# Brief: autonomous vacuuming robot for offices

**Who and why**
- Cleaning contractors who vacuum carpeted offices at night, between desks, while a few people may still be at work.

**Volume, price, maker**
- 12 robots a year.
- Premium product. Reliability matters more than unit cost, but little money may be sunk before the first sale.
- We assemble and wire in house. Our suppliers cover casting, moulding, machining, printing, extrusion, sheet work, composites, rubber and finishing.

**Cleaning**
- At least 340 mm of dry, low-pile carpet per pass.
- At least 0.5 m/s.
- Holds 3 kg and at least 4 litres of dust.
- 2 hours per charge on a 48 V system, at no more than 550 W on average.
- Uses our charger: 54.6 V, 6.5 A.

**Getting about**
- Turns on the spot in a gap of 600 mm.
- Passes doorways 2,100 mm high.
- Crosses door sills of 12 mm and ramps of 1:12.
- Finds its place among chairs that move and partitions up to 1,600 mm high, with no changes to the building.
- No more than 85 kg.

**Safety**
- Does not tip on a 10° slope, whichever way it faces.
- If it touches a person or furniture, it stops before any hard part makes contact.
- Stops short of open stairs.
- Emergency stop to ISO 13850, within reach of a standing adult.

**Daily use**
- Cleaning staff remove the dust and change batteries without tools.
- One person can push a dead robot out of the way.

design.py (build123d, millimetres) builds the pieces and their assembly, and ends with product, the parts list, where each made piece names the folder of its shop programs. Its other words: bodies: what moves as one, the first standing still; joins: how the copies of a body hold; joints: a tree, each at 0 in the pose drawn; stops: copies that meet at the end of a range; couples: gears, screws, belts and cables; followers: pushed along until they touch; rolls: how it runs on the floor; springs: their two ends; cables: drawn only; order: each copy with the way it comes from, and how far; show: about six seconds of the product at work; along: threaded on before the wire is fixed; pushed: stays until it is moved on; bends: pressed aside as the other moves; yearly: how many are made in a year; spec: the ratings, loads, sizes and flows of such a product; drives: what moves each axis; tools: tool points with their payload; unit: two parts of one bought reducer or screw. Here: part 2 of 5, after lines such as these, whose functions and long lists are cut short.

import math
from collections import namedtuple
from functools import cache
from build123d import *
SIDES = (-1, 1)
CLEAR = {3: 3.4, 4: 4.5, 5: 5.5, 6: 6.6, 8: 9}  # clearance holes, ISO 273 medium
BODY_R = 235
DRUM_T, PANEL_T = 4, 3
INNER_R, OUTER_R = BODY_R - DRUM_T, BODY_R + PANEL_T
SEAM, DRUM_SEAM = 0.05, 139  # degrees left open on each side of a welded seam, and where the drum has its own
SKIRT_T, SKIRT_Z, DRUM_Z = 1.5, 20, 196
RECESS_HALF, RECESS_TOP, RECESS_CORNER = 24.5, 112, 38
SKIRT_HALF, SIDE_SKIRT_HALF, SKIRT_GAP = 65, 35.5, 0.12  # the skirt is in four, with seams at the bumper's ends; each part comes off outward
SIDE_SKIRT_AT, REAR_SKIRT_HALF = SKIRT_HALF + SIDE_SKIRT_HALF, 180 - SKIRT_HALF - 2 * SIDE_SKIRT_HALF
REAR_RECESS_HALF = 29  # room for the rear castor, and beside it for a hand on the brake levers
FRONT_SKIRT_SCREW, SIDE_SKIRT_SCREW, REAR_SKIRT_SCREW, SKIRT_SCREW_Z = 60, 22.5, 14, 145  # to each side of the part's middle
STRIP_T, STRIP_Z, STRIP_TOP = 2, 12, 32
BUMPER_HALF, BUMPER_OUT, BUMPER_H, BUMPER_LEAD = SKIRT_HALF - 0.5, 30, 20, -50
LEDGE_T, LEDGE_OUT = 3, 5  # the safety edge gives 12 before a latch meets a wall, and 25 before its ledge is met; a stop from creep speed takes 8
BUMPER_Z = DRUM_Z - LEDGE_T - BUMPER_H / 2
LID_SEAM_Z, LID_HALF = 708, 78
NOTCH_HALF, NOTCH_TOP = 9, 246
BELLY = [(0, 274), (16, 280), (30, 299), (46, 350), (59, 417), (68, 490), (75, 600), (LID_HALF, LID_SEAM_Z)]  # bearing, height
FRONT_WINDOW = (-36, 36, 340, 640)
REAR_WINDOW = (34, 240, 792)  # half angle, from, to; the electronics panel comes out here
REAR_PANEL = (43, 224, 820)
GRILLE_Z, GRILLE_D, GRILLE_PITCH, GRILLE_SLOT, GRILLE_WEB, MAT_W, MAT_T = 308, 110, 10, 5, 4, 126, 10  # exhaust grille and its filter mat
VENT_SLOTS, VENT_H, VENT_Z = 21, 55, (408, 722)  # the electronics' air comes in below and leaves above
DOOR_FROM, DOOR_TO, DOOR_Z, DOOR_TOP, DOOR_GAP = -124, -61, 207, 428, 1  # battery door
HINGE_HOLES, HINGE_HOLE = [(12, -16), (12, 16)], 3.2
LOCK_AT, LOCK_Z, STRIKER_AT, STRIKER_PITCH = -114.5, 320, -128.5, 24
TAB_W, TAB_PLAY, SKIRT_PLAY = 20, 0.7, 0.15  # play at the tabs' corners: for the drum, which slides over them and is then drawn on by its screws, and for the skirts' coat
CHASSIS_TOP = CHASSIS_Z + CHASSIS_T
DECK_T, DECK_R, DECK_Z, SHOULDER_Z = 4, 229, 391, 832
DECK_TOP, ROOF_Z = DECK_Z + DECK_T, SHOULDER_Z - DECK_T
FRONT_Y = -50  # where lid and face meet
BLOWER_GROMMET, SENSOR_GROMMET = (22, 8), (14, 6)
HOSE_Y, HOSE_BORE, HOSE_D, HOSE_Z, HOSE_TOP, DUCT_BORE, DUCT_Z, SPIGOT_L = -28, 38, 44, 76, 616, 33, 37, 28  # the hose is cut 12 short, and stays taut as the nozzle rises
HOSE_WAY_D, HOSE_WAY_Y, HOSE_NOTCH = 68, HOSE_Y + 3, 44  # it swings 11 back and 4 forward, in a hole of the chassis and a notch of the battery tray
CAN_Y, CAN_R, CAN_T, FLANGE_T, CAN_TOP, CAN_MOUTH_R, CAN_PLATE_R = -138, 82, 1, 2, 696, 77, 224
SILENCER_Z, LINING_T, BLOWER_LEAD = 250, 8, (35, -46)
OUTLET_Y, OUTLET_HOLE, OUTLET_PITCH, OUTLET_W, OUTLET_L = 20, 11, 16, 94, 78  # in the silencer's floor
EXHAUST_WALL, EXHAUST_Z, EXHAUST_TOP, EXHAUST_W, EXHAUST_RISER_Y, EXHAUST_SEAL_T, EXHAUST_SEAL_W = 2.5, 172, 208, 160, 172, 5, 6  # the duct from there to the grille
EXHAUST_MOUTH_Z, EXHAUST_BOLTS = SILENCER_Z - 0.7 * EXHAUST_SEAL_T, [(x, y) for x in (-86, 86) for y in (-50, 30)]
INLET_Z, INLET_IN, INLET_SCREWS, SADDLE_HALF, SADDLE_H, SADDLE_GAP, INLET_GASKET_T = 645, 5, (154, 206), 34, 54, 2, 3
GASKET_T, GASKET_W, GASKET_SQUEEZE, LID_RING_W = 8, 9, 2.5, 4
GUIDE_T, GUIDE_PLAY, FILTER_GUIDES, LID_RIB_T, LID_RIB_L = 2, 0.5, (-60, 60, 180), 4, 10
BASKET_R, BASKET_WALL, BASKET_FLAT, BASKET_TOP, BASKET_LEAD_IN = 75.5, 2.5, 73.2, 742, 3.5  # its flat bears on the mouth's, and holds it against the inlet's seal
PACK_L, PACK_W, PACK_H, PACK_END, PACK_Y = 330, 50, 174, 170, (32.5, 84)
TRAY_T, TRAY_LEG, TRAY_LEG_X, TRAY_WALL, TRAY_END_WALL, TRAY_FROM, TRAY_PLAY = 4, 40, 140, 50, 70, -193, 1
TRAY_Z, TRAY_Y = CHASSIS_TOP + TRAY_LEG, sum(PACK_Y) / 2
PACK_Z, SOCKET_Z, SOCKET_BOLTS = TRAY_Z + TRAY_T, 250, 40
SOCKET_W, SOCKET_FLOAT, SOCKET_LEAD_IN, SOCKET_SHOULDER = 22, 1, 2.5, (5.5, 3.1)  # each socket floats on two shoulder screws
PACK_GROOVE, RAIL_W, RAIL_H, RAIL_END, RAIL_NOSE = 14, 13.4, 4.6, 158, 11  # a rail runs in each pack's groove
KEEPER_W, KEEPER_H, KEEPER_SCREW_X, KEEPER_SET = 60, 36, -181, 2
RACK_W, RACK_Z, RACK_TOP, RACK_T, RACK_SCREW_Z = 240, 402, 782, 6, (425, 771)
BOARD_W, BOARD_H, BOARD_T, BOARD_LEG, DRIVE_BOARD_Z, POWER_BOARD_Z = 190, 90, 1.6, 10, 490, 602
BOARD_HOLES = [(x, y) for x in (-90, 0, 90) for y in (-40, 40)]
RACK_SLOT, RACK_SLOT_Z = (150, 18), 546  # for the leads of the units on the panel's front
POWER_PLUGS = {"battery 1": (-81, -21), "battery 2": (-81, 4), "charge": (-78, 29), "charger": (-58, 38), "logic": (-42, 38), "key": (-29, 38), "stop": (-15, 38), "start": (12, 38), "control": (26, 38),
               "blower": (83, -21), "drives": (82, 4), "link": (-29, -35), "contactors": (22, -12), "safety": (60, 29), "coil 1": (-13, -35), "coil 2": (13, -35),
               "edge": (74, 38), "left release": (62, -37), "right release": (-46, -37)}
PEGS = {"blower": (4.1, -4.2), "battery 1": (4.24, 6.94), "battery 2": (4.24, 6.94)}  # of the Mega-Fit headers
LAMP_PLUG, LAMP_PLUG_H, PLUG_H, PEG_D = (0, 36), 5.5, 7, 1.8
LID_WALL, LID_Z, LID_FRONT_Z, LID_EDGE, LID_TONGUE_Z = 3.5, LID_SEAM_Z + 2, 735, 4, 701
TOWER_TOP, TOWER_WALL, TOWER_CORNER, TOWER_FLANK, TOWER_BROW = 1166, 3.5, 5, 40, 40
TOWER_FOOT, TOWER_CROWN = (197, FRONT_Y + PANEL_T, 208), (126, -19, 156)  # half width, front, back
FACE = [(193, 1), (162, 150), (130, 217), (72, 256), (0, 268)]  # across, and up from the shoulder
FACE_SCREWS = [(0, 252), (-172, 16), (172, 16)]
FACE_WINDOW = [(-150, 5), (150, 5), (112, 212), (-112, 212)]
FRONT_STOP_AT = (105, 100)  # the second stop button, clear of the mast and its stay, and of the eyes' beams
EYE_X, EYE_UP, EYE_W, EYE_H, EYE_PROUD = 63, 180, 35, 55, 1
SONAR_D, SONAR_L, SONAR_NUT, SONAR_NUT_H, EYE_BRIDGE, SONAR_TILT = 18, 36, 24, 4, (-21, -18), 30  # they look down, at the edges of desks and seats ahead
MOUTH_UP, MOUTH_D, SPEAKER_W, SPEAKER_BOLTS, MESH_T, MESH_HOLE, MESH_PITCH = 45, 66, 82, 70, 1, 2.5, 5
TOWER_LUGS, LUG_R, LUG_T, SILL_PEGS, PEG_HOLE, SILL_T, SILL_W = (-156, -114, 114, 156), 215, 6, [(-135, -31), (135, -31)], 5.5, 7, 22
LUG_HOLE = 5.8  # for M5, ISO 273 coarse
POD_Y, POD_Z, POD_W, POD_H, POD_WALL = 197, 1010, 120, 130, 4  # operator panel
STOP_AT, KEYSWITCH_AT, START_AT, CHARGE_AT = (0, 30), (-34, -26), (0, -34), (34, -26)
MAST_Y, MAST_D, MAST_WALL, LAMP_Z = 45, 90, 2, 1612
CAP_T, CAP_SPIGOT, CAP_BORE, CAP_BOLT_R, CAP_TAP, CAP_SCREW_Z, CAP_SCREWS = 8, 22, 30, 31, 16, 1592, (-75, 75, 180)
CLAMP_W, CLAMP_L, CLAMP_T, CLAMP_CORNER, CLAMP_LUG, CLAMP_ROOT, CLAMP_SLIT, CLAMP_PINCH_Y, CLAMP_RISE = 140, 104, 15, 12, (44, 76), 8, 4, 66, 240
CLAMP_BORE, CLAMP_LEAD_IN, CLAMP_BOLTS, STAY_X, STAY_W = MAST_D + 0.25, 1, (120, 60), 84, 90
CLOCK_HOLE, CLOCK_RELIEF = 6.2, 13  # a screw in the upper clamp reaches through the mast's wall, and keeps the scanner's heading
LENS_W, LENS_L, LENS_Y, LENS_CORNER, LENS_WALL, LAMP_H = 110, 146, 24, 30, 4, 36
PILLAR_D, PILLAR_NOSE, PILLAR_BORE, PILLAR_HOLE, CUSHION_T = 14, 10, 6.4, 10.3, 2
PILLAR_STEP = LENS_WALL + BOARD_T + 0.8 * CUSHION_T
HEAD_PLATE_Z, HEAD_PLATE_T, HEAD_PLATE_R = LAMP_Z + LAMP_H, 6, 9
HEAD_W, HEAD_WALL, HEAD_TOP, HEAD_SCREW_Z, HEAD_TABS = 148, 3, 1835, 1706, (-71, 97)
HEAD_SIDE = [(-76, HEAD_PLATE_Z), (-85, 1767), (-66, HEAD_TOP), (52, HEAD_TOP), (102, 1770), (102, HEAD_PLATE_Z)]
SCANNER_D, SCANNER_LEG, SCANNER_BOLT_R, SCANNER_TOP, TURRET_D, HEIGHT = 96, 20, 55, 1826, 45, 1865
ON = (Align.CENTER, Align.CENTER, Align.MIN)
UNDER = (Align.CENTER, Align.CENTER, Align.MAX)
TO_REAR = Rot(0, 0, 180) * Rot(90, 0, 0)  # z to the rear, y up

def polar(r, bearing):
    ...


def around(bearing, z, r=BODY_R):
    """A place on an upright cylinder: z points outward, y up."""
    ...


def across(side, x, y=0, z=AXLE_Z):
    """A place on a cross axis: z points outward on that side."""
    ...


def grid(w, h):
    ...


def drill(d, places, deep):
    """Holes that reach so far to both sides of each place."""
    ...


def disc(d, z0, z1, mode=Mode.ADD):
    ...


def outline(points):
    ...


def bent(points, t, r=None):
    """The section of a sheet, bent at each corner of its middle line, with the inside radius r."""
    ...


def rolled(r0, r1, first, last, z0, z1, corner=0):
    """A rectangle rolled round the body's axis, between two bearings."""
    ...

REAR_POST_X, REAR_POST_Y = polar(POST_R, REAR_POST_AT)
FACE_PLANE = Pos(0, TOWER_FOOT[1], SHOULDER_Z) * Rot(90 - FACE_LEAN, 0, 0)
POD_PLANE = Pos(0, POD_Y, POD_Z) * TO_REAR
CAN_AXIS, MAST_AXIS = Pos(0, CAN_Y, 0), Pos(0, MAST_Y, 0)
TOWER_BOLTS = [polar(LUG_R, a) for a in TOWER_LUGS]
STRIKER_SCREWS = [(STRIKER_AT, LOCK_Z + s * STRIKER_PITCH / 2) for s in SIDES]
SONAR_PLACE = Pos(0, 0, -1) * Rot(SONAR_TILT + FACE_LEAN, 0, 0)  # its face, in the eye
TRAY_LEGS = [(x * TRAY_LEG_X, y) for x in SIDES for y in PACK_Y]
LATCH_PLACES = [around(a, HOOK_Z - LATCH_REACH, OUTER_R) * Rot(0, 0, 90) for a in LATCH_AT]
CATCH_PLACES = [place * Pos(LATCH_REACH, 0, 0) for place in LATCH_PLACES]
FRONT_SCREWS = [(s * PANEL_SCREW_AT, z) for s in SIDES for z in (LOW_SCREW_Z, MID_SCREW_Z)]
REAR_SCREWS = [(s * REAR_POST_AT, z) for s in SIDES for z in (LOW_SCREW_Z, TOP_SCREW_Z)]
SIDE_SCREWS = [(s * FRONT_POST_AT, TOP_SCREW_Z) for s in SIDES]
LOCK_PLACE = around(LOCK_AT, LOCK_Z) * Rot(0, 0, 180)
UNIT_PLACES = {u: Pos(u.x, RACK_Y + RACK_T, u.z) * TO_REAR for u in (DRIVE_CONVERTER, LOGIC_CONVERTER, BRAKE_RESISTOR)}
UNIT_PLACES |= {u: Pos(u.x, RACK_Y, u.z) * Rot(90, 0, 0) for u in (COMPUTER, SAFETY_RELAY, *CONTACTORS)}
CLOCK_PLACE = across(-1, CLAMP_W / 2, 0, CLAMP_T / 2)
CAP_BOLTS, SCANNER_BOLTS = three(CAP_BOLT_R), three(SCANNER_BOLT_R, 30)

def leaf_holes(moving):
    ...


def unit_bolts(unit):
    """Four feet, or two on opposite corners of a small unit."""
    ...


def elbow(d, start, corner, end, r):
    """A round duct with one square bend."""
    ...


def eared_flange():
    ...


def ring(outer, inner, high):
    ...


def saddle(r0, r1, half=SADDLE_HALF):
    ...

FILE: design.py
def make_inlet_elbow():
    y = HOSE_Y - CAN_Y
    way = ((0, y, HOSE_TOP - SPIGOT_L), (0, y, INLET_Z), (0, CAN_R - INLET_IN, INLET_Z), 25)
    with BuildPart() as inlet:
        add(saddle(CAN_R + SADDLE_GAP, CAN_R + SADDLE_GAP + 3))
        with Locations(*[around(a, INLET_Z, CAN_R) for a in INLET_SCREWS]):  # the bosses bear on the canister, and limit the gasket's squeeze
            Cylinder(5, SADDLE_GAP + 4, align=ON)
        add(elbow(HOSE_BORE, *way))
        add(elbow(DUCT_BORE, *way), mode=Mode.SUBTRACT)
        drill(CLEAR[4], [around(a, INLET_Z, CAN_R) for a in INLET_SCREWS], 9)
    return inlet.part


def make_silencer_flange():
    with BuildPart() as flange:
        extrude(eared_flange(), FLANGE_T)
        drill(2 * (CAN_R - CAN_T), [(0, 0)], 2 * FLANGE_T)
    return flange.part


def make_silencer_shell():
    return rolled(CAN_R - CAN_T, CAN_R, 90 + 3 * SEAM, 450 - 3 * SEAM, SILENCER_Z + FLANGE_T, DECK_TOP)


def make_silencer_floor():
    with BuildPart() as floor:
        disc(2 * CAN_R, 0, FLANGE_T)
        with Locations((0, OUTLET_Y, 0)):
            with GridLocations(OUTLET_PITCH, OUTLET_PITCH, 6, 5):
                Hole(OUTLET_HOLE / 2)
        drill(BLOWER_GROMMET[0], [BLOWER_LEAD], 2 * FLANGE_T)
    return floor.part


def make_silencer_lining():
    return rolled(CAN_R - CAN_T - LINING_T, CAN_R - CAN_T, 91, 449, SILENCER_Z + FLANGE_T, DECK_TOP - 2)


def outlet_outline(grow):
    with BuildSketch(mode=Mode.PRIVATE) as plan:
        with Locations((0, CAN_Y + OUTLET_Y)):
            RectangleRounded(OUTLET_W + 2 * grow, OUTLET_L + 2 * grow, 6 + grow)
    return plan.sketch


def exhaust_form(grow):
    """The air's way, or the duct round it: down from the silencer, under the battery tray on both sides of the hose, and up to the grille."""
    wall = EXHAUST_WALL
    low, high, front = EXHAUST_Z + wall - grow, EXHAUST_TOP - wall + grow, CAN_Y + OUTLET_Y - OUTLET_L / 2 - grow
    narrow, wide, riser = OUTLET_W / 2 + grow, EXHAUST_W / 2 - wall + grow, GRILLE_D / 2 + 2 + grow
    side = [(narrow, front + 15), (wide, HOSE_Y - 50), (wide, HOSE_Y + 70), (riser, EXHAUST_RISER_Y - 45), (riser, BODY_R)]
    with BuildPart() as form:
        extrude(Pos(0, 0, low) * outline(side + [(-x, y) for x, y in side[::-1]]), high - low)
        extrude(Pos(0, 0, low) * outlet_outline(grow), EXHAUST_MOUTH_Z - low)
        with Locations((0, EXHAUST_RISER_Y - grow, low)):
            Box(2 * riser, BODY_R - EXHAUST_RISER_Y, GRILLE_Z + riser - low, align=(Align.CENTER, Align.MIN, Align.MIN))
        Cylinder(BODY_R - 0.7 * MAT_T - wall + grow, 2 * DECK_Z, mode=Mode.INTERSECT)
        drill(HOSE_WAY_D + 2 * (wall - grow), [(0, HOSE_WAY_Y, low)], high)
    return form.part


def make_exhaust_duct():
    """Leads the blower's warm air past batteries and electronics. Its rear mouth presses into the rim of the filter mat."""
    with BuildPart() as duct:
        add(exhaust_form(EXHAUST_WALL))
        extrude(Pos(0, 0, EXHAUST_MOUTH_Z) * outlet_outline(EXHAUST_SEAL_W), -3)
        for x, y in EXHAUST_BOLTS:
            with Locations((x - math.copysign(5, x), y, CHASSIS_TOP)):
                Box(22, 14, 4, align=ON)
        with Locations(*[(0, y, CHASSIS_TOP) for y in (CAN_Y + OUTLET_Y, EXHAUST_RISER_Y + 10)]):  # a foot under each riser
            Box(OUTLET_W, 4, 3, align=ON)
        add(exhaust_form(0), mode=Mode.SUBTRACT)
        with Locations((0, BODY_R, GRILLE_Z)):
            Box(GRILLE_D + 4, 50, GRILLE_D + 4, mode=Mode.SUBTRACT)
        drill(CLEAR[4], [(x, y, CHASSIS_TOP) for x, y in EXHAUST_BOLTS], 5)
    return duct.part


def make_exhaust_seal():
    with BuildPart() as seal:
        extrude(outlet_outline(EXHAUST_SEAL_W), EXHAUST_SEAL_T)
        extrude(outlet_outline(0), EXHAUST_SEAL_T, mode=Mode.SUBTRACT)
    return seal.part


# ---- Battery bay and electronics

def make_battery_tray():
    t, half = TRAY_T, (PACK_Y[1] - PACK_Y[0] + PACK_W + TRAY_T) / 2 + TRAY_PLAY
    z, end = TRAY_Z + t / 2, PACK_END - 2 * t - 2
    with BuildPart() as tray:
        walls = bent([(TRAY_Y - half, z + TRAY_WALL), (TRAY_Y - half, z), (TRAY_Y + half, z), (TRAY_Y + half, z + TRAY_WALL)], t)
        extrude(Plane.YZ.offset(end) * walls, end - PACK_END + PACK_L, dir=(-1, 0, 0))
        extrude(Plane.XZ.offset(-TRAY_Y) * bent([(0, z), (PACK_END + t / 2, z), (PACK_END + t / 2, z + TRAY_END_WALL)], t), half - 3 * t, both=True)
        with BuildSketch(Plane.XY.offset(TRAY_Z)):  # tongue for the keeper
            with Locations((TRAY_FROM, TRAY_Y)):
                RectangleRounded(80, KEEPER_W, 6, align=(Align.MIN, Align.CENTER))
        extrude(amount=t)
        with Locations((0, TRAY_Y - half, z)):  # the hose swings into this notch
            Box(HOSE_NOTCH, 5 * t, 3 * TRAY_WALL, mode=Mode.SUBTRACT)
        drill(CLEAR[4], [(x, y, z) for x, y in TRAY_LEGS], t)
        drill(4, [(KEEPER_SCREW_X, TRAY_Y, z)], t)
        with Locations(*[(PACK_END, y, SOCKET_Z) for y in PACK_Y]):
            Box(4 * t, SOCKET_W + 2 * SOCKET_FLOAT + 0.6, SOCKET_W + 2 * SOCKET_FLOAT + 0.6, mode=Mode.SUBTRACT)
        drill(4, [across(1, PACK_END, y, SOCKET_Z + s * SOCKET_BOLTS / 2) for y in PACK_Y for s in SIDES], t + 1)
    return tray.part


def make_battery_rail():
    """Its pointed ends find the pack's groove, and it brings the pack within 0.3 of its socket."""
    x, y = RAIL_END, RAIL_W / 2
    side = [(-x, y - 4), (RAIL_NOSE - x, y), (x - RAIL_NOSE, y), (x, y - 4)]
    with BuildPart() as rail:
        extrude(outline([(u, -v) for u, v in side] + side[::-1]), RAIL_H)
        chamfer(rail.edges().filter_by(Axis.Y).group_by(Axis.Z)[-1], 2)
        with Locations(*[(s * TRAY_LEG_X, 0, RAIL_H) for s in SIDES]):
            CounterBoreHole(CLEAR[4] / 2, 4.1, RAIL_H - 2)
    return rail.part


def make_battery_keeper():
    t, x = TRAY_T, PACK_END - PACK_L - TRAY_T / 2 - 0.2
    with BuildPart() as keeper:
        extrude(Plane.XZ * bent([(TRAY_FROM, t / 2), (x, t / 2), (x, KEEPER_H)], t), KEEPER_W / 2, both=True)
        with BuildSketch():
            with Locations((KEEPER_SCREW_X, 0)):
                SlotCenterToCenter(2 * KEEPER_SET, CLEAR[4])
        extrude(amount=t, mode=Mode.SUBTRACT)
    return keeper.part


def make_electronics_panel():
    """Lies flat here; it stands upright on the rear posts, with this top face to the rear."""
    with BuildPart() as panel:
        with BuildSketch():
            with Locations((0, (RACK_Z + RACK_TOP) / 2)):
                RectangleRounded(RACK_W, RACK_TOP - RACK_Z, 8)
            holes = [
                (CLEAR[5], [(s * REAR_POST_X, z) for s in SIDES for z in RACK_SCREW_Z]),
                (3, [(x, z + y) for z in (DRIVE_BOARD_Z, POWER_BOARD_Z) for x, y in BOARD_HOLES]),
                (4, [(-p.position.X, p.position.Z) for unit, place in UNIT_PLACES.items() for p in (place * Pos(*foot) for foot in unit_bolts(unit))]),
            ]
            with Locations((0, RACK_SLOT_Z)):
                SlotOverall(*RACK_SLOT, mode=Mode.SUBTRACT)
            for d, places in holes:
                with Locations(*places):
                    Circle(d / 2, mode=Mode.SUBTRACT)
        extrude(amount=RACK_T)
    return panel.part


def make_drive_board():
    with BuildPart() as board:
        with BuildSketch():
            Rectangle(BOARD_W, BOARD_H)
            with Locations(*BOARD_HOLES):
                Circle(3.2 / 2, mode=Mode.SUBTRACT)
        extrude(amount=BOARD_T)
    return board.part


def make_power_board():
    with BuildPart() as board:
        add(make_drive_board())
        drill(PEG_D, [Pos(*POWER_PLUGS[name]) * Pos(*peg) for name, peg in PEGS.items()], BOARD_T + 1)
    return board.part


# ---- Covers

def skirt_part(half, screw, recess=0):
    with BuildPart() as skirt:
        add(rolled(BODY_R - SKIRT_T, BODY_R, SKIRT_GAP - half, half - SKIRT_GAP, SKIRT_Z, DRUM_Z))
        drill(CLEAR[5], [around(s * screw, SKIRT_SCREW_Z) for s in SIDES], 5)
        if recess:
            add(rolled(BODY_R - 9, BODY_R + 9, -recess, recess, -RECESS_TOP, RECESS_TOP, RECESS_CORNER), mode=Mode.SUBTRACT)
    return skirt.part


def make_skirt():
    with BuildPart() as skirt:
        add(skirt_part(SKIRT_HALF, FRONT_SKIRT_SCREW, RECESS_HALF))
        drill(SENSOR_GROMMET[0], [around(BUMPER_LEAD, BUMPER_Z)], 5)
    return skirt.part


def make_side_skirt():
    """With it off, the wheel comes off its axle."""
    return skirt_part(SIDE_SKIRT_HALF, SIDE_SKIRT_SCREW)


def make_rear_skirt():
    return skirt_part(REAR_SKIRT_HALF, REAR_SKIRT_SCREW, REAR_RECESS_HALF)


def make_bumper_ledge():
    return rolled(BODY_R, BODY_R + LEDGE_OUT, -BUMPER_HALF, BUMPER_HALF, 0, LEDGE_T)


def strip(half):
    return rolled(BODY_R - SKIRT_T - STRIP_T, BODY_R - SKIRT_T, SKIRT_GAP - half, half - SKIRT_GAP, STRIP_Z, STRIP_TOP)


def make_edge_strip():
    return strip(SIDE_SKIRT_HALF)


def make_front_strip():
    return strip((SKIRT_HALF - RECESS_HALF) / 2)


def make_rear_strip():
    return strip((REAR_SKIRT_HALF - REAR_RECESS_HALF) / 2)


def make_drum():
    near, far = INNER_R - 5, BODY_R + 5
    with BuildPart() as drum:
        add(rolled(INNER_R, BODY_R, DRUM_SEAM + SEAM - 360, DRUM_SEAM - SEAM, DRUM_Z, ROOF_Z - 0.5))
        openings = [
            (-LID_HALF, LID_HALF, LID_SEAM_Z, TOWER_TOP, 0),
            (-NOTCH_HALF, NOTCH_HALF, SKIRT_Z, NOTCH_TOP, 20),
            (*FRONT_WINDOW, 20),
            (180 - REAR_WINDOW[0], 180 + REAR_WINDOW[0], *REAR_WINDOW[1:], 20),
            (DOOR_FROM, DOOR_TO, DOOR_Z, DOOR_TOP, 6),
        ]
        for opening in openings:
            add(rolled(near, far, *opening), mode=Mode.SUBTRACT)
        drill(CLEAR[4], [around(a, z) for a, z in FRONT_SCREWS + REAR_SCREWS + SIDE_SCREWS + STRIKER_SCREWS], 6)
        drill(10, [place * Pos(x, 0, 0) for place in LATCH_PLACES for x in LATCH_HX], 9)  # room for the latches' rivets
        drill(HINGE_HOLE, leaf_holes(False), 6)
    return drum.part


def make_front_panel():
    edge = [(-a, z) for a, z in BELLY[:0:-1]] + BELLY
    near, far = (Edge.make_spline([Vector(*polar(r, a), z) for a, z in edge], parameters=list(range(len(edge)))) for r in (BODY_R - 5, OUTER_R + 5))
    with BuildPart() as panel:
        add(rolled(BODY_R, OUTER_R, -LID_HALF - 5, LID_HALF + 5, DRUM_Z, LID_SEAM_Z - 0.2))
        split(bisect_by=Face.make_surface_from_curves(near, far), keep=Keep.BOTH)
        add(panel.solids().sort_by(Axis.Z)[-1], mode=Mode.REPLACE)
        add(rolled(INNER_R, OUTER_R + 5, -90, DOOR_TO + 6, DRUM_Z, DOOR_TOP + 2, 3), mode=Mode.SUBTRACT)  # clears the upper hinge
        drill(CLEAR[4], [around(a, z) for a, z in FRONT_SCREWS], 6)
        drill(4.2, [place * Pos(x, 0, 0) for place in LATCH_PLACES for x in LATCH_HX], 6)
    return panel.part


def make_rear_panel():
    with BuildPart() as panel:
        add(rolled(BODY_R, OUTER_R, 180 - REAR_PANEL[0], 180 + REAR_PANEL[0], *REAR_PANEL[1:], 15))
        drill(CLEAR[4], [around(a, z) for a, z in REAR_SCREWS], 6)
        slots = [((n - VENT_SLOTS // 2) * GRILLE_PITCH, z, z + VENT_H) for n in range(VENT_SLOTS) for z in VENT_Z]  # along the wall, from, to
        for u in range(-5 * GRILLE_PITCH, 6 * GRILLE_PITCH, GRILLE_PITCH):
            half = math.sqrt((GRILLE_D / 2) ** 2 - u**2)
            slots += [(u, GRILLE_Z - half, GRILLE_Z - GRILLE_WEB / 2), (u, GRILLE_Z + GRILLE_WEB / 2, GRILLE_Z + half)]
        bearing = lambda u: 180 + math.degrees(u / OUTER_R)
        add([rolled(INNER_R, OUTER_R + 3, bearing(u - GRILLE_SLOT / 2), bearing(u + GRILLE_SLOT / 2), low, high) for u, low, high in slots], mode=Mode.SUBTRACT)
    return panel.part


def make_exhaust_filter():
    half = math.degrees(MAT_W / 2 / (BODY_R - MAT_T))
    return rolled(BODY_R - MAT_T, BODY_R, -half, half, -MAT_W / 2, MAT_W / 2)


def make_battery_door():
    gap = math.degrees(DOOR_GAP / BODY_R)
    with BuildPart() as door:
        add(rolled(INNER_R, BODY_R, DOOR_FROM + 2 * gap, DOOR_TO - gap, DOOR_Z + DOOR_GAP, DOOR_TOP - DOOR_GAP, 6))
        drill(HINGE_HOLE, leaf_holes(True), 6)
        with BuildSketch(Plane(LOCK_PLACE)):
            Circle(LOCK_D / 2 + 0.1)
            Rectangle(2 * LOCK_D, LOCK_FLAT + 0.2, mode=Mode.INTERSECT)
        extrude(amount=8, both=True, mode=Mode.SUBTRACT)
    return door.part


def make_door_striker():
    """Screwed to the drum from outside: the door shuts against it, and the lock's cam turns behind it."""
    with BuildPart() as striker:
        add(rolled(INNER_R - 16, INNER_R, DOOR_FROM - 7, DOOR_FROM + 3, LOCK_Z - 22, LOCK_Z + 22))
        with Locations(LOCK_PLACE * Pos(0, 0, -LOCK_L + 0.3)):
            Box(2 * LOCK_CAM + 12, 200, 30, align=UNDER, mode=Mode.SUBTRACT)
        drill(5, [around(a, z, INNER_R) for a, z in STRIKER_SCREWS], 9)
    return striker.part


def lid_form(inset):
    """The lid's wedge, or the room in it."""
    back = FRONT_Y - 1
    slope = math.atan((SHOULDER_Z - LID_FRONT_Z) / (OUTER_R + back))
    with BuildPart() as wedge:
        disc(2 * (OUTER_R - inset), LID_Z - 20 * bool(inset), TOWER_TOP)
        split(bisect_by=Plane((0, back - inset, 0), z_dir=(0, -1, 0)))
        split(bisect_by=Plane((0, back, SHOULDER_Z - inset / math.cos(slope)), z_dir=(0, math.sin(slope), -math.cos(slope))))
        if not inset:
            fillet(wedge.edges().filter_by(GeomType.ELLIPSE), LID_EDGE)
    return wedge.part


def make_lid():
    tongue, reach, press_z = INNER_R - 0.6, LID_HALF - 4, CAN_TOP + FLANGE_T + GASKET_T - GASKET_SQUEEZE
    with BuildPart() as works:
        with Locations(CAN_AXIS * Pos(0, 0, press_z)):  # this ring shuts the canister
            add(ring(2 * CAN_MOUTH_R + GASKET_W + LID_RING_W, 2 * CAN_MOUTH_R + GASKET_W - LID_RING_W, SHOULDER_Z - press_z))
        with Locations(CAN_AXIS * Pos(0, 0, CAN_TOP + FLANGE_T)):  # the suction pulls the lid onto these feet
            with PolarLocations(CAN_MOUTH_R + GASKET_W + 6, 4, 45):
                Cylinder(4, SHOULDER_Z - CAN_TOP, align=ON)
        with Locations(CAN_AXIS * Pos(0, 0, BASKET_TOP)):  # these ribs hold the basket down on the filter
            with PolarLocations(CAN_MOUTH_R + GASKET_W / 2, 4, 45):
                Box(LID_RIB_L + LID_RING_W / 2, LID_RIB_T, SHOULDER_Z - BASKET_TOP, align=(Align.MAX, Align.CENTER, Align.MIN))
        with Locations(*[place * Pos(CATCH_HX, 0, -1) for place in CATCH_PLACES]):  # pads for the catches' screws
            Box(12, CATCH_W, 10, align=UNDER)
        add(lid_form(LID_WALL / 2), mode=Mode.INTERSECT)
    with BuildPart() as lid:
        add(lid_form(0))
        add(lid_form(LID_WALL), mode=Mode.SUBTRACT)
        add(works.part)
        add(rolled(tongue - 3, OUTER_R - 1, -reach, reach, LID_Z, LID_Z + 3))
        add(rolled(tongue - 3, tongue, -reach, reach, LID_TONGUE_Z, LID_Z))  # centres the lid in the drum
        drill(2.7, [place * Pos(CATCH_HX, s * CATCH_PITCH / 2, 0) for place in CATCH_PLACES for s in SIDES], 10)
    return lid.part


def tower_section(z, inset):
    """Flat in front, straight flanks, half an ellipse behind."""
    share = (z - SHOULDER_Z) / (TOWER_TOP - SHOULDER_Z)
    half, front, back = (a + (b - a) * share for a, b in zip(TOWER_FOOT, TOWER_CROWN))
    waist, half, front, back = front + TOWER_FLANK, half - inset, front + inset, back - inset
    with BuildSketch(Plane.XY.offset(z)) as section:
        with BuildLine():
            Polyline((-half, waist), (-half, front), (half, front), (half, waist))
            Spline([(half * math.cos(t), waist + (back - waist) * math.sin(t)) for t in (k * math.pi / 12 for k in range(13))], tangents=[(0, 1), (0, -1)])
        make_face()
    return section.sketch


def tower_form(inset):
    """Its front rolls over into the top in a wide brow."""
    with BuildPart() as form:
        loft([tower_section(z, inset) for z in (SHOULDER_Z - inset, TOWER_TOP - inset)], ruled=True)
        fillet(form.edges().group_by(Axis.Z)[-1].sort_by(Axis.Y)[0], TOWER_BROW - inset)
        fillet([e for e in form.edges() if abs(e.center().X) > 1 and e.center().Y < 0 and e.center().Z > SHOULDER_Z], TOWER_CORNER - inset / 2)  # up both corners, and on round the crown
    return form.part


def make_tower():
    with BuildPart() as tower:
        add(tower_form(0))
        with BuildSketch(Plane(POD_PLANE)):
            RectangleRounded(POD_W, POD_H, 16)
        extrude(amount=-70)
        fillet(tower.faces().filter_by(Plane.XZ).sort_by(Axis.Y)[-1].edges(), 3)
        with BuildSketch(Plane.XY.offset(SHOULDER_Z)):  # lugs, screwed down from outside
            for a in TOWER_LUGS:
                SlotCenterPoint(polar(LUG_R - 15, a), polar(LUG_R, a), 16)
        extrude(amount=LUG_T)
        add(tower_form(TOWER_WALL), mode=Mode.SUBTRACT)
        with BuildSketch(Plane(POD_PLANE).offset(-POD_WALL)):
            RectangleRounded(POD_W - 2 * POD_WALL, POD_H - 2 * POD_WALL, 12)
        extrude(amount=-80, mode=Mode.SUBTRACT)
        drill(22.3, [POD_PLANE * Pos(*at) for at in (STOP_AT, KEYSWITCH_AT, START_AT)], POD_WALL + 1)  # IEC 60947-5-1 panel holes
        with Locations(POD_PLANE * Pos(*KEYSWITCH_AT) * Pos(0, 11, 0)):
            Box(3.4, 4, 2 * POD_WALL + 2, mode=Mode.SUBTRACT)
        drill(20.3, [POD_PLANE * Pos(*CHARGE_AT)], POD_WALL + 1)
        with BuildSketch(Plane(FACE_PLANE)) as window:
            Polygon(*FACE_WINDOW, align=None)
            fillet(window.vertices(), 10)
        extrude(amount=TOWER_WALL + 1, both=True, mode=Mode.SUBTRACT)
        with Locations(FACE_PLANE * Pos(0, MOUTH_UP - 10, 0)):  # the speaker comes down to the deck
            Box(SPEAKER_W + 6, SPEAKER_W, 2 * TOWER_WALL + 2, mode=Mode.SUBTRACT)
        with Locations(*[FACE_PLANE * Pos(x, y, -1) for x, y in FACE_SCREWS]):
            Cylinder(6, 9, align=UNDER)
        drill(5, [FACE_PLANE * Pos(x, y) for x, y in FACE_SCREWS], 11)
        drill(LUG_HOLE, [(x, y, SHOULDER_Z) for x, y in TOWER_BOLTS], LUG_T + 1)
        with Locations(*[(s * (SPEAKER_W / 2 + 77), TOWER_FOOT[1] + 1, SHOULDER_Z) for s in SIDES]):  # sills, with pegs that locate the tower on the deck
            Box(148, SILL_W, SILL_T, align=(Align.CENTER, Align.MIN, Align.MIN))
        with Locations(*[(x, y, SHOULDER_Z) for x, y in SILL_PEGS]):
            Cone(PEG_HOLE / 2 - 0.8, PEG_HOLE / 2 - 0.2, DECK_T, align=UNDER)
        drill(MAST_D + 1.5, [(0, MAST_Y, TOWER_TOP)], TOWER_BROW)
    return tower.part

def make_face_plate():
    (x0, y0), (x1, y1) = FACE[:2]
    with BuildPart() as face:
        with BuildSketch():
            with BuildLine():
                Polyline((0, y0), (x0, y0), (x1, y1))
                Spline(FACE[1:], tangents=[(x1 - x0, y1 - y0), (-1, 0)])
                mirror(about=Plane.YZ)
            make_face()
            with Locations(*[(s * EYE_X, EYE_UP) for s in SIDES]):
                Ellipse(EYE_W / 2 + 0.2, EYE_H / 2 + 0.2, mode=Mode.SUBTRACT)
            holes = [(MOUTH_D, [(0, MOUTH_UP)]), (22.3, [FRONT_STOP_AT]), (CLEAR[3], [(x, MOUTH_UP + y) for x, y in grid(SPEAKER_BOLTS, SPEAKER_BOLTS)]), (CLEAR[4], FACE_SCREWS)]
            for d, places in holes:
                with Locations(*places):
                    Circle(d / 2, mode=Mode.SUBTRACT)
        extrude(amount=PANEL_T)
    return face.part


def make_eye():
    """Goes into the face from behind. The two nuts of an M18 ultrasonic sensor clamp its slanted bridge."""
    with BuildPart() as eye:
        with Locations(SONAR_PLACE * Pos(0, 0, EYE_BRIDGE[0])):
            Box(SONAR_NUT + 12, SONAR_NUT + 6, SONAR_L, align=ON)
        split(bisect_by=Plane.XY, keep=Keep.BOTTOM)
        with BuildSketch():
            Ellipse(EYE_W / 2, EYE_H / 2)
        extrude(amount=PANEL_T + EYE_PROUD)
        fillet(eye.edges().group_by(Axis.Z)[-1], EYE_PROUD)
        with BuildSketch():
            RectangleRounded(EYE_W + 10, EYE_H + 5, 14)
        extrude(amount=-2.5)
        with Locations(SONAR_PLACE * Pos(-SONAR_NUT * 0.6, 0, EYE_BRIDGE[1])):
            Box(2 * SONAR_NUT, SONAR_NUT + 0.6, SONAR_NUT_H + 0.5, align=(Align.MIN, Align.CENTER, Align.MIN), mode=Mode.SUBTRACT)
        drill(SONAR_D + 0.5, [SONAR_PLACE], SONAR_L)
    return eye.part


def make_mouth_grille():
    row = MESH_PITCH * math.sqrt(3) / 2
    holes = [(x, y) for j in range(-7, 8) for i in range(-7, 8) if math.hypot(x := (i + j % 2 / 2) * MESH_PITCH, y := j * row) < MOUTH_D / 2 - MESH_HOLE]
    with BuildPart() as grille:
        with BuildSketch():
            RectangleRounded(SPEAKER_W, SPEAKER_W, 6)
            with Locations(*holes):
                Circle(MESH_HOLE / 2, mode=Mode.SUBTRACT)
            with GridLocations(SPEAKER_BOLTS, SPEAKER_BOLTS, 2, 2):
                Circle(CLEAR[3] / 2, mode=Mode.SUBTRACT)
        extrude(amount=MESH_T)
    return grille.part


# ---- Mast and head

def make_mast():
    with BuildPart() as mast:
        add(ring(MAST_D, MAST_D - 2 * MAST_WALL, LAMP_Z - CAP_T - SHOULDER_Z))
        drill(CLEAR[4], [around(a, CAP_SCREW_Z - SHOULDER_Z, MAST_D / 2) for a in CAP_SCREWS], 5)
        drill(CLOCK_HOLE, [Pos(0, 0, CLAMP_RISE) * CLOCK_PLACE], CLAMP_W / 2)
    return mast.part


def clamp_outline():
    with BuildSketch() as plan:
        RectangleRounded(CLAMP_W, CLAMP_L, CLAMP_CORNER)
        RectangleRounded(*CLAMP_LUG, 4, align=(Align.CENTER, Align.MIN))
        fillet([v for v in plan.vertices() if abs(v.Y - CLAMP_L / 2) < 0.01 and abs(v.X) < CLAMP_LUG[0]], CLAMP_ROOT)
    return plan.sketch


def make_mast_clamp():
    pinch = [across(s, CLAMP_LUG[0] / 2, CLAMP_PINCH_Y, CLAMP_T / 2) for s in SIDES]
    with BuildPart() as clamp:
        extrude(clamp_outline(), CLAMP_T)
        with Locations((0, 0, CLAMP_T)):
            CounterSinkHole(CLAMP_BORE / 2, CLAMP_BORE / 2 + CLAMP_LEAD_IN, counter_sink_angle=90)
        Box(CLAMP_SLIT, 2 * CLAMP_L, CLAMP_T, align=(Align.CENTER, Align.MIN, Align.MIN), mode=Mode.SUBTRACT)
        drill(6, grid(*CLAMP_BOLTS), CLAMP_T + 1)
        drill(6, pinch[:1], CLAMP_LUG[0] / 2)
        drill(CLEAR[6], pinch[1:], CLAMP_LUG[0] / 2)
        drill(6, [CLOCK_PLACE], CLAMP_W / 2)
        drill(CLEAR[6], [CLOCK_PLACE], CLOCK_RELIEF)
    return clamp.part


def make_mast_stay():
    t = DECK_T
    with BuildPart() as stay:
        extrude(Plane.XZ * bent([(STAY_X, 0), (STAY_X, CLAMP_RISE - t / 2), (MAST_D / 2 + 4, CLAMP_RISE - t / 2)], t), STAY_W / 2, both=True)
        drill(CLEAR[6], [(CLAMP_BOLTS[0] / 2, s * CLAMP_BOLTS[1] / 2, CLAMP_RISE) for s in SIDES], t + 1)
    return stay.part


def make_mast_cap():
    """z = 0 is its top."""
    spigot = MAST_D - 2 * MAST_WALL - 0.3
    with BuildPart() as cap:
        disc(MAST_D - 0.4, -CAP_T, 0)
        disc(spigot, -CAP_T - CAP_SPIGOT, -CAP_T)
        chamfer(cap.edges().group_by(Axis.Z)[0], 1)
        drill(CAP_BORE, [(0, 0, 0)], 2 * CAP_SPIGOT)
        drill(6, CAP_BOLTS, CAP_TAP)
        drill(5, CAP_BOLTS, 2 * CAP_SPIGOT)
        drill(4, [around(a, CAP_SCREW_Z - LAMP_Z, spigot / 2) for a in CAP_SCREWS], 10)
        drill(3.3, [around(a, CAP_SCREW_Z - LAMP_Z, spigot / 2) for a in CAP_SCREWS], 13)
    return cap.part


def lens_outline(inset):
    """About the mast's axis."""
    with BuildSketch() as plan:
        with Locations((0, LENS_Y - MAST_Y)):
            RectangleRounded(LENS_W - 2 * inset, LENS_L - 2 * inset, LENS_CORNER - inset)
    return plan.sketch


def make_lamp_lens():
    high = LAMP_H - 0.4
    with BuildPart() as lens:
        extrude(lens_outline(0), high)
        extrude(Pos(0, 0, LENS_WALL) * lens_outline(LENS_WALL), high, mode=Mode.SUBTRACT)
        drill(CAP_BORE, [(0, 0, 0)], LENS_WALL + 1)
        drill(PILLAR_HOLE, CAP_BOLTS, LENS_WALL + 1)
    return lens.part


def make_lamp_board():
    with BuildPart() as board:
        extrude(lens_outline(LENS_WALL + 1), BOARD_T)
        drill(CAP_BORE, [(0, 0, 0)], BOARD_T + 1)
        drill(PILLAR_HOLE, CAP_BOLTS, BOARD_T + 1)
    return board.part


def make_head_pillar():
    """Its nose goes through lamp board and lens, so that the head is clamped metal to metal."""
    with BuildPart() as pillar:
        disc(PILLAR_NOSE, 0, PILLAR_STEP)
        disc(PILLAR_D, PILLAR_STEP, LAMP_H)
        chamfer(pillar.edges().group_by(Axis.Z)[0], 0.3)
        drill(PILLAR_BORE, [(0, 0, 0)], LAMP_H + 1)
    return pillar.part


def make_head_plate():
    t, (front, back) = HEAD_PLATE_T, HEAD_TABS
    tip = HEAD_SCREW_Z - HEAD_PLATE_Z + 10
    with BuildPart() as plate:
        with BuildSketch():
            with Locations((0, (front + back) / 2)):
                RectangleRounded(HEAD_W - 2 * HEAD_WALL - 1, back - front, 6)
            with Locations((0, front), (0, back)):  # reliefs beside the tabs
                Rectangle(TAB_W + 2 * t, 6 * t, mode=Mode.SUBTRACT)
        extrude(amount=t)
        extrude(Plane.YZ * bent([(front + t / 2, tip), (front + t / 2, t / 2), (back - t / 2, t / 2), (back - t / 2, tip)], t, HEAD_PLATE_R), TAB_W / 2, both=True)
        drill(CAP_BORE, [(0, MAST_Y, 0)], t + 1)
        drill(CLEAR[6], [(x, MAST_Y + y) for x, y in CAP_BOLTS], t + 1)
        drill(5, SCANNER_BOLTS, t + 1)
        drill(5, [Pos(0, y, HEAD_SCREW_Z - HEAD_PLATE_Z) * TO_REAR for y in HEAD_TABS], t + 1)
    return plate.part


HEAD_FRONT = -81  # the spot face under the front screw


def make_head_hood():
    with BuildPart() as hood:
        extrude(Plane.YZ * outline(HEAD_SIDE), HEAD_W / 2, both=True)
        fillet([e for e in hood.edges() if e.center().Z > HEAD_PLATE_Z + 1], 7)
        offset(amount=-HEAD_WALL, openings=hood.faces().sort_by(Axis.Z)[0])
        with Locations(Pos(0, HEAD_FRONT, HEAD_SCREW_Z) * TO_REAR):  # bosses reach in to the head plate's tabs
            Cylinder(7, HEAD_TABS[0] - HEAD_FRONT - 0.1, align=ON)
        with Locations(Pos(0, HEAD_TABS[1] + 0.1, HEAD_SCREW_Z) * TO_REAR):
            Cylinder(7, HEAD_WALL, align=ON)
        drill(CLEAR[5], [Pos(0, 0, HEAD_SCREW_Z) * TO_REAR], HEAD_W)
        drill(TURRET_D + 3, [(0, 0, HEAD_TOP)], HEAD_WALL + 1)
    return hood.part


# ---- Units as sold

LATCH_L = 90  # length shut, from the lever's tail to the bail's end
LATCH_W = 30  # width over the bail
LATCH_T = 1.5  # sheet thickness
LATCH_XB = 33  # bail's outer end, from the lever's pivot
LATCH_BAIL_T = 3  # bail's section, across; the wire's diameter
LATCH_BAIL_H = 3  # bail's section, upright; the same as BAIL_T for a wire
LATCH_ZP = 7.5  # lever's pivot above the base's back
LATCH_ZB = 4.9  # middle of the bail above the base's back
LATCH_RP = 5.5  # lever's height above its pivot
LATCH_E = 8  # bail's pivot behind the lever's pivot
LATCH_PIN = 4  # rivet diameter
LATCH_BL = 51  # base's tail, from the lever's pivot
LATCH_HX = [-13, -44]  # screw holes, from the lever's pivot
LATCH_HOLE = 4.5  # screw hole
LATCH_LOCK = (-28, 3.8)  # pivot of the sprung safety catch, which hooks over the shut lever


def make_latch_base():
    lever = LATCH_W - 2 * max(LATCH_BAIL_T, LATCH_BAIL_H / 1.4) - 2  # width over the lever
    wide = lever - 2 * LATCH_T - 0.3
    ear = LATCH_RP - LATCH_T - 0.3
    with BuildPart() as base:
        with Locations(((ear - LATCH_BL) / 2, 0, LATCH_T / 2)):
            Box(LATCH_BL + ear, wide, LATCH_T)
        fillet(base.edges().filter_by(Axis.Z).group_by(Axis.X)[0], wide / 3)
        with BuildSketch(Plane.XZ):  # two ears, bent up, carry the pivot
            with Locations((0, LATCH_ZP)):
                Circle(ear)
            with Locations((0, LATCH_ZP / 2)):
                Rectangle(2 * ear, LATCH_ZP)
        extrude(amount=wide / 2, both=True)
        with Locations((0, 0, LATCH_T + 50)):
            Box(3 * ear, wide - 2 * LATCH_T, 100, mode=Mode.SUBTRACT)
        with Locations(*[(LATCH_LOCK[0], s * 5, 0) for s in SIDES]):  # lugs and pin for the safety catch
            Box(5, LATCH_T, LATCH_LOCK[1] + 2, align=ON)
        with Locations(Location((LATCH_LOCK[0], 0, LATCH_LOCK[1]), (90, 0, 0))):
            Cylinder(1, 10)
        with Locations(*[(x, 0, LATCH_T) for x in LATCH_HX]):
            Hole(LATCH_HOLE / 2)
        with Locations(Location((0, 0, LATCH_ZP), (90, 0, 0))):
            Cylinder(LATCH_PIN / 2, lever + 1.4)  # the rivet
        for side in (-1, 1):
            with Locations(Location((0, side * (lever / 2 + 0.4), LATCH_ZP), (90, 0, 0))):
                Cylinder(LATCH_PIN * 0.8, 0.6)
    return base.part


def make_latch_lever():
    wire = max(LATCH_BAIL_T, LATCH_BAIL_H / 1.4)
    wide = LATCH_W - 2 * wire - 2
    top = LATCH_ZP + LATCH_RP
    tail = LATCH_XB - LATCH_L
    with BuildPart() as lever:
        with BuildSketch(Plane.XZ):  # the flanges, deep at the pivots
            with Locations((0, LATCH_ZP)):
                Circle(LATCH_RP)
            with Locations((-LATCH_E, LATCH_ZB)):
                Circle(wire / 2 + LATCH_T)
            with Locations((0.72 * tail, top - LATCH_T)):
                Circle(LATCH_T)
            make_hull()
        extrude(amount=wide / 2, both=True)
        with Locations((tail / 2, 0, top - LATCH_T - 50)):
            Box(4 * LATCH_L, wide - 2 * LATCH_T, 100, mode=Mode.SUBTRACT)
        with Locations((50, 0, top)):
            Box(100, wide - 2 * LATCH_T, 4 * LATCH_T, mode=Mode.SUBTRACT)
        with BuildSketch(Plane.XZ):  # the finger tab, bent up a little
            Polygon((0.7 * tail, top - LATCH_T), (0.85 * tail, top - LATCH_T), (tail, top), (tail, top + LATCH_T), (0.85 * tail, top), (0.7 * tail, top), align=None)
        extrude(amount=wide / 2, both=True)
        fillet(lever.edges().filter_by(Axis.Z).group_by(Axis.X)[0], wide / 7)
        with Locations(Location((0, 0, LATCH_ZP), (90, 0, 0))):
            Cylinder(LATCH_PIN / 2 + 0.05, 2 * wide, mode=Mode.SUBTRACT)
        with Locations(Location((-LATCH_E, 0, LATCH_ZB), (90, 0, 0))):
            Cylinder(wire / 2 + 0.05, 2 * wide, mode=Mode.SUBTRACT)
        with Locations((LATCH_LOCK[0] + 3, 0, top)):  # the safety catch comes through here
            Box(8, 9, 2 * LATCH_T + 1, mode=Mode.SUBTRACT)
    return lever.part


def make_latch_lock():
    (x, z), top = LATCH_LOCK, LATCH_ZP + LATCH_RP + 0.1
    with BuildPart() as lock:
        with BuildSketch(Plane.XZ):
            Polygon((x + 0.8, z), (x + 0.8, top + LATCH_T), (x - 1.6, top + LATCH_T), (x - 2.8, top), (x - 0.8, top), (x - 0.8, z), align=None)
            with Locations((x, z)):
                Circle(2)
                Circle(1.05, mode=Mode.SUBTRACT)
        extrude(amount=4.1, both=True)
    return lock.part


def make_latch_bail():
    wire = max(LATCH_BAIL_T, LATCH_BAIL_H / 1.4)
    y = (LATCH_W - LATCH_BAIL_T) / 2
    back = -LATCH_E - wire / 2
    with BuildPart() as bail:
        with BuildLine():
            path = FilletPolyline((back, -y, LATCH_ZB), (LATCH_XB - LATCH_BAIL_T / 2, -y, LATCH_ZB), (LATCH_XB - LATCH_BAIL_T / 2, y, LATCH_ZB), (back, y, LATCH_ZB), radius=1.3 * wire)
        with BuildSketch(Plane((back, -y, LATCH_ZB), x_dir=(0, 1, 0), z_dir=(1, 0, 0))):
            if LATCH_BAIL_T == LATCH_BAIL_H:
                Circle(LATCH_BAIL_T / 2)
            else:
                Rectangle(LATCH_BAIL_T, LATCH_BAIL_H)
        sweep(path=path)
        for side in (-1, 1):  # the ends turn in, through the lever's flanges
            with Locations(Location((-LATCH_E, side * (LATCH_W / 2 - wire - 1 - LATCH_T + y) / 2, LATCH_ZB), (90, 0, 0))):
                Cylinder(wire / 2, y - (LATCH_W / 2 - wire - 1 - LATCH_T))
    return bail.part


CATCH_W = 30  # width
CATCH_T = 1.5  # sheet thickness
CATCH_LONG = 18.35  # length over all
CATCH_HOOK = 15.5  # hook's width; goes inside the bail
CATCH_ZB = 4.9  # middle of the bail above the back
CATCH_BAR = 3  # wire that the hook takes
CATCH_HX = 11  # screw holes behind the bearing line
CATCH_PITCH = 18  # between the two screw holes
CATCH_HOLE = 4.5  # screw hole


def make_catch_plate():
    rear = CATCH_LONG - CATCH_T
    top = CATCH_ZB + 0.75 * CATCH_BAR  # where the hook starts to curl over the bail
    with BuildPart() as plate:
        with Locations(((rear + 0.2) / 2, 0, CATCH_T / 2)):
            Box(rear - 0.2, CATCH_W, CATCH_T)
        fillet(plate.edges().filter_by(Axis.Z), 1.5 * CATCH_T)
        with BuildSketch(Plane.XZ):  # the hook, bent up from the plate
            with Locations((-CATCH_T / 2, top / 2 + CATCH_T / 2)):
                Rectangle(CATCH_T, top - CATCH_T)
            with Locations((0, CATCH_T)):
                Circle(CATCH_T)
            with Locations((CATCH_BAR, top)):
                Circle(CATCH_BAR + CATCH_T)
                Circle(CATCH_BAR, mode=Mode.SUBTRACT)
            with Locations((CATCH_BAR + 50, top)):
                Rectangle(100, 6 * CATCH_BAR, mode=Mode.SUBTRACT)
            with Locations((CATCH_BAR / 2, top - 1.5 * CATCH_BAR)):
                Rectangle(CATCH_BAR, 3 * CATCH_BAR, mode=Mode.SUBTRACT)
            with Locations((CATCH_T, CATCH_T / 2)):
                Rectangle(2 * CATCH_T, CATCH_T)
        extrude(amount=CATCH_HOOK / 2, both=True)
        with Locations((CATCH_HX, -CATCH_PITCH / 2, CATCH_T), (CATCH_HX, CATCH_PITCH / 2, CATCH_T)):
            Hole(CATCH_HOLE / 2)
    return plate.part


LOCK_D = 19  # barrel's thread
LOCK_FLAT = 16  # barrel across its two flats
LOCK_L = 16  # barrel length under the head
LOCK_HEAD = 23  # head diameter
LOCK_HEADH = 2.5  # head height
LOCK_PLUG = 13  # plug diameter
LOCK_AF = 22  # nut across flats
LOCK_NUT = 3  # nut thickness
LOCK_DOOR = DRUM_T  # door thickness that the nut is drawn for
LOCK_CAM = 35  # cam length from the plug's axis
LOCK_CAMW = 16  # cam width
LOCK_CAMT = 2  # cam thickness
LOCK_OFFSET = 0  # cam's tip stands back from its root by; turned over, it stands forward
LOCK_SCREW = 8  # cam screw's head, across flats
LOCK_KEYW = 7.5  # key blade width
LOCK_KEYL = 16  # key blade length in the plug


def make_lock_barrel():
    with BuildPart() as barrel:
        Cylinder(LOCK_D / 2, LOCK_L, align=(Align.CENTER, Align.CENTER, Align.MAX))
        Box(LOCK_D, LOCK_FLAT, 2 * LOCK_L, mode=Mode.INTERSECT)
        Cylinder(LOCK_HEAD / 2, LOCK_HEADH, align=(Align.CENTER, Align.CENTER, Align.MIN))
        chamfer(barrel.edges().group_by(Axis.Z)[-1], 0.4 * LOCK_HEADH)
        Cylinder(LOCK_PLUG / 2 + 0.05, 3 * LOCK_L, mode=Mode.SUBTRACT)
    return barrel.part


def make_lock_plug():
    root = -LOCK_L - 0.2  # the cam's near side
    with BuildPart() as plug:
        with Locations((0, 0, LOCK_HEADH)):
            Cylinder(LOCK_PLUG / 2, LOCK_HEADH + LOCK_L + 0.2, align=(Align.CENTER, Align.CENTER, Align.MAX))
            Box(2.3, LOCK_KEYW + 0.3, 2 * LOCK_KEYL + 1, mode=Mode.SUBTRACT)  # keyway
        with BuildSketch(Plane.XY.offset(root - LOCK_CAMT)):
            Circle(LOCK_CAMW / 2)
            Rectangle(LOCK_CAMW / 2 + 4, LOCK_CAMW, align=(Align.MIN, Align.CENTER))
        extrude(amount=LOCK_CAMT)
        with Locations((LOCK_CAMW / 2 + 2, 0, root)):  # the step of an offset cam
            Box(LOCK_CAMT, LOCK_CAMW, LOCK_OFFSET + LOCK_CAMT, align=(Align.MIN, Align.CENTER, Align.MAX))
        with Locations((LOCK_CAMW / 2 + 2, 0, root - LOCK_OFFSET)):
            Box(LOCK_CAM - LOCK_CAMW / 2 - 2, LOCK_CAMW, LOCK_CAMT, align=(Align.MIN, Align.CENTER, Align.MAX))
        fillet(plug.edges().filter_by(Axis.Z).group_by(Axis.X)[-1], 3)
        with BuildSketch(Plane.XY.offset(root - 5.5)):
            RegularPolygon(LOCK_SCREW / 2, 6, major_radius=False)
        extrude(amount=5.5 - LOCK_CAMT)  # the cam's screw
    return plug.part


def make_lock_nut():
    with BuildPart() as nut:
        with BuildSketch(Plane.XY.offset(-LOCK_DOOR - LOCK_NUT)):
            RegularPolygon(LOCK_AF / 2, 6, major_radius=False)
            Circle(LOCK_D / 2 + 0.05, mode=Mode.SUBTRACT)
        extrude(amount=LOCK_NUT)
    return nut.part


STOP_D = 22  # threaded body in the hole
STOP_COLLAR = 29.5  # collar diameter
STOP_COLLAR_H = 11  # collar height
STOP_HEAD = 40  # mushroom head diameter
STOP_HEAD_H = 19  # head height
STOP_RISE = 39  # head's top above the panel, without a key
STOP_TRAVEL = 5  # travel to the latch
STOP_KEY_D = 0  # lock barrel in the head, 0 for twist release
STOP_PANEL = POD_WALL  # panel thickness that it is drawn for
STOP_MAX_PANEL = 5  # thickest panel
STOP_NUT = 29  # fixing ring diameter
STOP_NUT_H = 6  # fixing ring height
STOP_DEEP = 47  # depth behind the panel's front, without solder tabs
STOP_BLOCK_W = 10  # width of one contact block
STOP_BLOCK_L = 38  # length of the contact blocks
STOP_BLOCKS = 2  # contact blocks side by side
STOP_SCREW = 5.5  # head of a terminal screw, turned from behind (0: solder tabs)
STOP_TERM_W = 0  # solder tab's width (0: screw terminals)
STOP_TERM_T = 0  # solder tab's thickness
STOP_TERM_L = 0  # solder tab's length


def make_stop_body():
    with BuildPart() as body:
        Cylinder(STOP_COLLAR / 2, STOP_COLLAR_H, align=(Align.CENTER, Align.CENTER, Align.MIN))
        fillet(body.edges().group_by(Axis.Z)[-1], 1.2)
        Cylinder(STOP_D / 2, STOP_MAX_PANEL + STOP_NUT_H + 2, rotation=(180, 0, 0), align=(Align.CENTER, Align.CENTER, Align.MIN))
        with Locations((0, 0, STOP_COLLAR_H)):
            Cylinder(0.41 * STOP_D + 0.15, 2 * STOP_TRAVEL + 2, mode=Mode.SUBTRACT)  # the head's stem slides here
    return body.part


def make_stop_head():
    with BuildPart() as head:
        with Locations((0, 0, STOP_RISE - STOP_HEAD_H / 2)):
            Cylinder(STOP_HEAD / 2, STOP_HEAD_H)
        fillet(head.edges().group_by(Axis.Z)[-1], 0.5 * STOP_HEAD_H)
        fillet(head.edges().group_by(Axis.Z)[0], 1.5)
        with Locations((0, 0, STOP_COLLAR_H - 0.8)):
            Cylinder(0.41 * STOP_D, STOP_RISE - STOP_COLLAR_H - 2, align=(Align.CENTER, Align.CENTER, Align.MIN))
        if STOP_KEY_D:
            with Locations((0, 0, STOP_RISE - 1)):
                Cylinder(STOP_KEY_D / 2, 5, align=(Align.CENTER, Align.CENTER, Align.MIN))
            with Locations((0, 0, STOP_RISE + 4)):
                Box(2, 0.55 * STOP_KEY_D, 6, mode=Mode.SUBTRACT)  # keyway
        else:
            with BuildSketch(Plane.XY.offset(STOP_RISE)):  # arrows that show the way to turn
                for a in (0, 120, 240):
                    SlotArc(CenterArc((0, 0), 0.19 * STOP_HEAD, a, 60), 0.035 * STOP_HEAD)
                    with Locations(Location((0.19 * STOP_HEAD * math.cos(math.radians(a)), 0.19 * STOP_HEAD * math.sin(math.radians(a)), 0), (0, 0, a + 30))):
                        RegularPolygon(0.07 * STOP_HEAD, 3)
            extrude(amount=-0.7, mode=Mode.SUBTRACT)
    return head.part


def make_stop_nut():
    with BuildPart() as nut:
        with Locations((0, 0, -STOP_PANEL - STOP_NUT_H / 2)):
            Cylinder(STOP_NUT / 2, STOP_NUT_H)
            with PolarLocations(STOP_NUT / 2, 12):
                Cylinder(0.05 * STOP_NUT, STOP_NUT_H, mode=Mode.SUBTRACT)
            Cylinder(STOP_D / 2, STOP_NUT_H, mode=Mode.SUBTRACT)
    return nut.part


def make_stop_contacts():
    top = -STOP_MAX_PANEL - STOP_NUT_H - 2
    with BuildPart() as contacts:
        with Locations((0, 0, top - 3)):
            Box(STOP_COLLAR, STOP_COLLAR, 6)  # coupling on the body's end
        fillet(contacts.edges().filter_by(Axis.Z), 2)
        with Locations((0, 0, (top - 6 - STOP_DEEP) / 2)):
            with GridLocations(STOP_BLOCK_W, 0, STOP_BLOCKS, 1):
                Box(STOP_BLOCK_W - 0.3, STOP_BLOCK_L, STOP_DEEP + top - 6)
        if STOP_SCREW:
            with GridLocations(STOP_BLOCK_W, STOP_BLOCK_L, STOP_BLOCKS, 2):
                with Locations((0, 0, 8 - STOP_DEEP)):
                    Box(4.5, 12, 4.5, mode=Mode.SUBTRACT)  # the wire goes in at the block's end
            with GridLocations(STOP_BLOCK_W, STOP_BLOCK_L - 10, STOP_BLOCKS, 2):
                with Locations((0, 0, -STOP_DEEP)):
                    Cylinder(STOP_SCREW / 2 + 0.5, 6, mode=Mode.SUBTRACT)
                with Locations((0, 0, 2.2 - STOP_DEEP)):
                    Cylinder(STOP_SCREW / 2, 2.4)  # terminal screw, sunk
                with Locations((0, 0, 1 - STOP_DEEP)):
                    Box(STOP_SCREW, 1, 1.6, mode=Mode.SUBTRACT)
        else:
            with Locations((0, 0, -STOP_DEEP - STOP_TERM_L / 2)):
                with GridLocations(STOP_BLOCK_W, STOP_BLOCK_L - 1.6 * STOP_TERM_W, STOP_BLOCKS, 2):
                    Box(STOP_TERM_W, STOP_TERM_T, STOP_TERM_L)
    return contacts.part


KEYSWITCH_BEZEL = 30  # bezel diameter
KEYSWITCH_RIM = 9  # bezel height above the panel
KEYSWITCH_FACE = 19  # diameter of the turning part in the bezel
KEYSWITCH_TALL = 42  # highest point above the panel
KEYSWITCH_DRAWN = 45
KEYSWITCH_PANEL = POD_WALL  # panel thickness that the nut is drawn for
KEYSWITCH_BLOCKS = 2  # contact blocks, side by side
KEYSWITCH_DEPTH = 45  # depth behind the panel's front, without wires


def make_keyswitch_head():
    with BuildPart() as head:
        with Locations((0, 0, KEYSWITCH_RIM / 2)):
            Cylinder(KEYSWITCH_BEZEL / 2, KEYSWITCH_RIM)
        chamfer(head.edges().group_by(Axis.Z)[-1], 1.5)
        with Locations((0, 0, -8)):
            Cylinder(11, 16)  # M22 barrel through the panel
        with Locations((0, 11.5, -0.4 * KEYSWITCH_PANEL)):
            Box(3, 2.4, 0.8 * KEYSWITCH_PANEL)  # lug that sits in the hole's notch
        with Locations((0, 0, KEYSWITCH_RIM / 2 + 1)):
            Cylinder(KEYSWITCH_FACE / 2 + 0.15, KEYSWITCH_RIM - 2, mode=Mode.SUBTRACT)  # pocket for the turning part
        with Locations((0, 0, -9)):
            Cylinder(8, 14, mode=Mode.SUBTRACT)
    return head.part


def make_keyswitch_nut():
    with BuildPart() as nut:
        with Locations((0, 0, -KEYSWITCH_PANEL - 2.5)):
            Cylinder(14.3, 5)
            Cylinder(11, 5, mode=Mode.SUBTRACT)
            with PolarLocations(14.6, 12):
                Cylinder(1.2, 5, mode=Mode.SUBTRACT)  # grips for the ring spanner
    return nut.part


def make_keyswitch_lock():
    with BuildPart() as lock:
        with Locations((0, 0, KEYSWITCH_RIM / 2 + 1.75)):
            Cylinder(KEYSWITCH_FACE / 2, KEYSWITCH_RIM - 0.5)
        chamfer(lock.edges().group_by(Axis.Z)[-1], 0.6)
        with Locations((0, 0, (KEYSWITCH_RIM + KEYSWITCH_TALL) / 2 - 6)):
            Box(2, 8, KEYSWITCH_TALL - KEYSWITCH_RIM - 12)  # the key's blade
        with BuildSketch(Plane.YZ):
            with Locations((0, KEYSWITCH_TALL - 10)):
                RectangleRounded(24, 20, 7)
            with Locations((0, KEYSWITCH_TALL - 5)):
                Circle(2.5, mode=Mode.SUBTRACT)  # for a key ring
        extrude(amount=1, both=True)
    return lock.part.rotate(Axis.Z, KEYSWITCH_DRAWN)


def make_keyswitch_contacts():
    deep = KEYSWITCH_DEPTH - 20
    with BuildPart() as block:
        with Locations((0, 0, -16)):
            Box(30, 34, 8)  # carrier, clamped on the barrel
        with Locations((0, 0, -14)):
            Cylinder(11, 4, mode=Mode.SUBTRACT)
        with Locations((0, 0, -20 - deep / 2)):
            with GridLocations(20, 1, KEYSWITCH_BLOCKS, 1):
                Box(9.8, 40, deep)
        with Locations((0, 0, -KEYSWITCH_DEPTH)):
            with GridLocations(20, 30, KEYSWITCH_BLOCKS, 2):
                Cylinder(3.3, 8, mode=Mode.SUBTRACT)
        with Locations((0, 0, -KEYSWITCH_DEPTH + 3)):
            with GridLocations(20, 30, KEYSWITCH_BLOCKS, 2):
                Cylinder(2.9, 2)  # terminal screws
                with Locations((0, 0, -1)):
                    Box(5, 0.8, 1.2, mode=Mode.SUBTRACT)
        with Locations((0, 0, -KEYSWITCH_DEPTH + 8)):
            with GridLocations(20, 40, KEYSWITCH_BLOCKS, 2):
                Box(5, 8, 4, mode=Mode.SUBTRACT)  # wire entries
    return block.part


START_BARREL = 22  # barrel thread, major diameter
START_HEAD = 25  # head diameter
START_HEAD_H = 2.2  # head height
START_BUTTON = 17  # button diameter
START_RAISE = 0.3  # how far the button stands above the head
START_TRAVEL = 3  # button travel
START_THREAD_L = 16  # threaded length behind the panel's front
START_DEPTH = 30  # depth behind the panel's front, without the tabs
START_TABS = [[-5.5, 0], [0, 0], [5.5, 0]]  # tabs' places, x and y
START_TAB_L = 7  # tab length
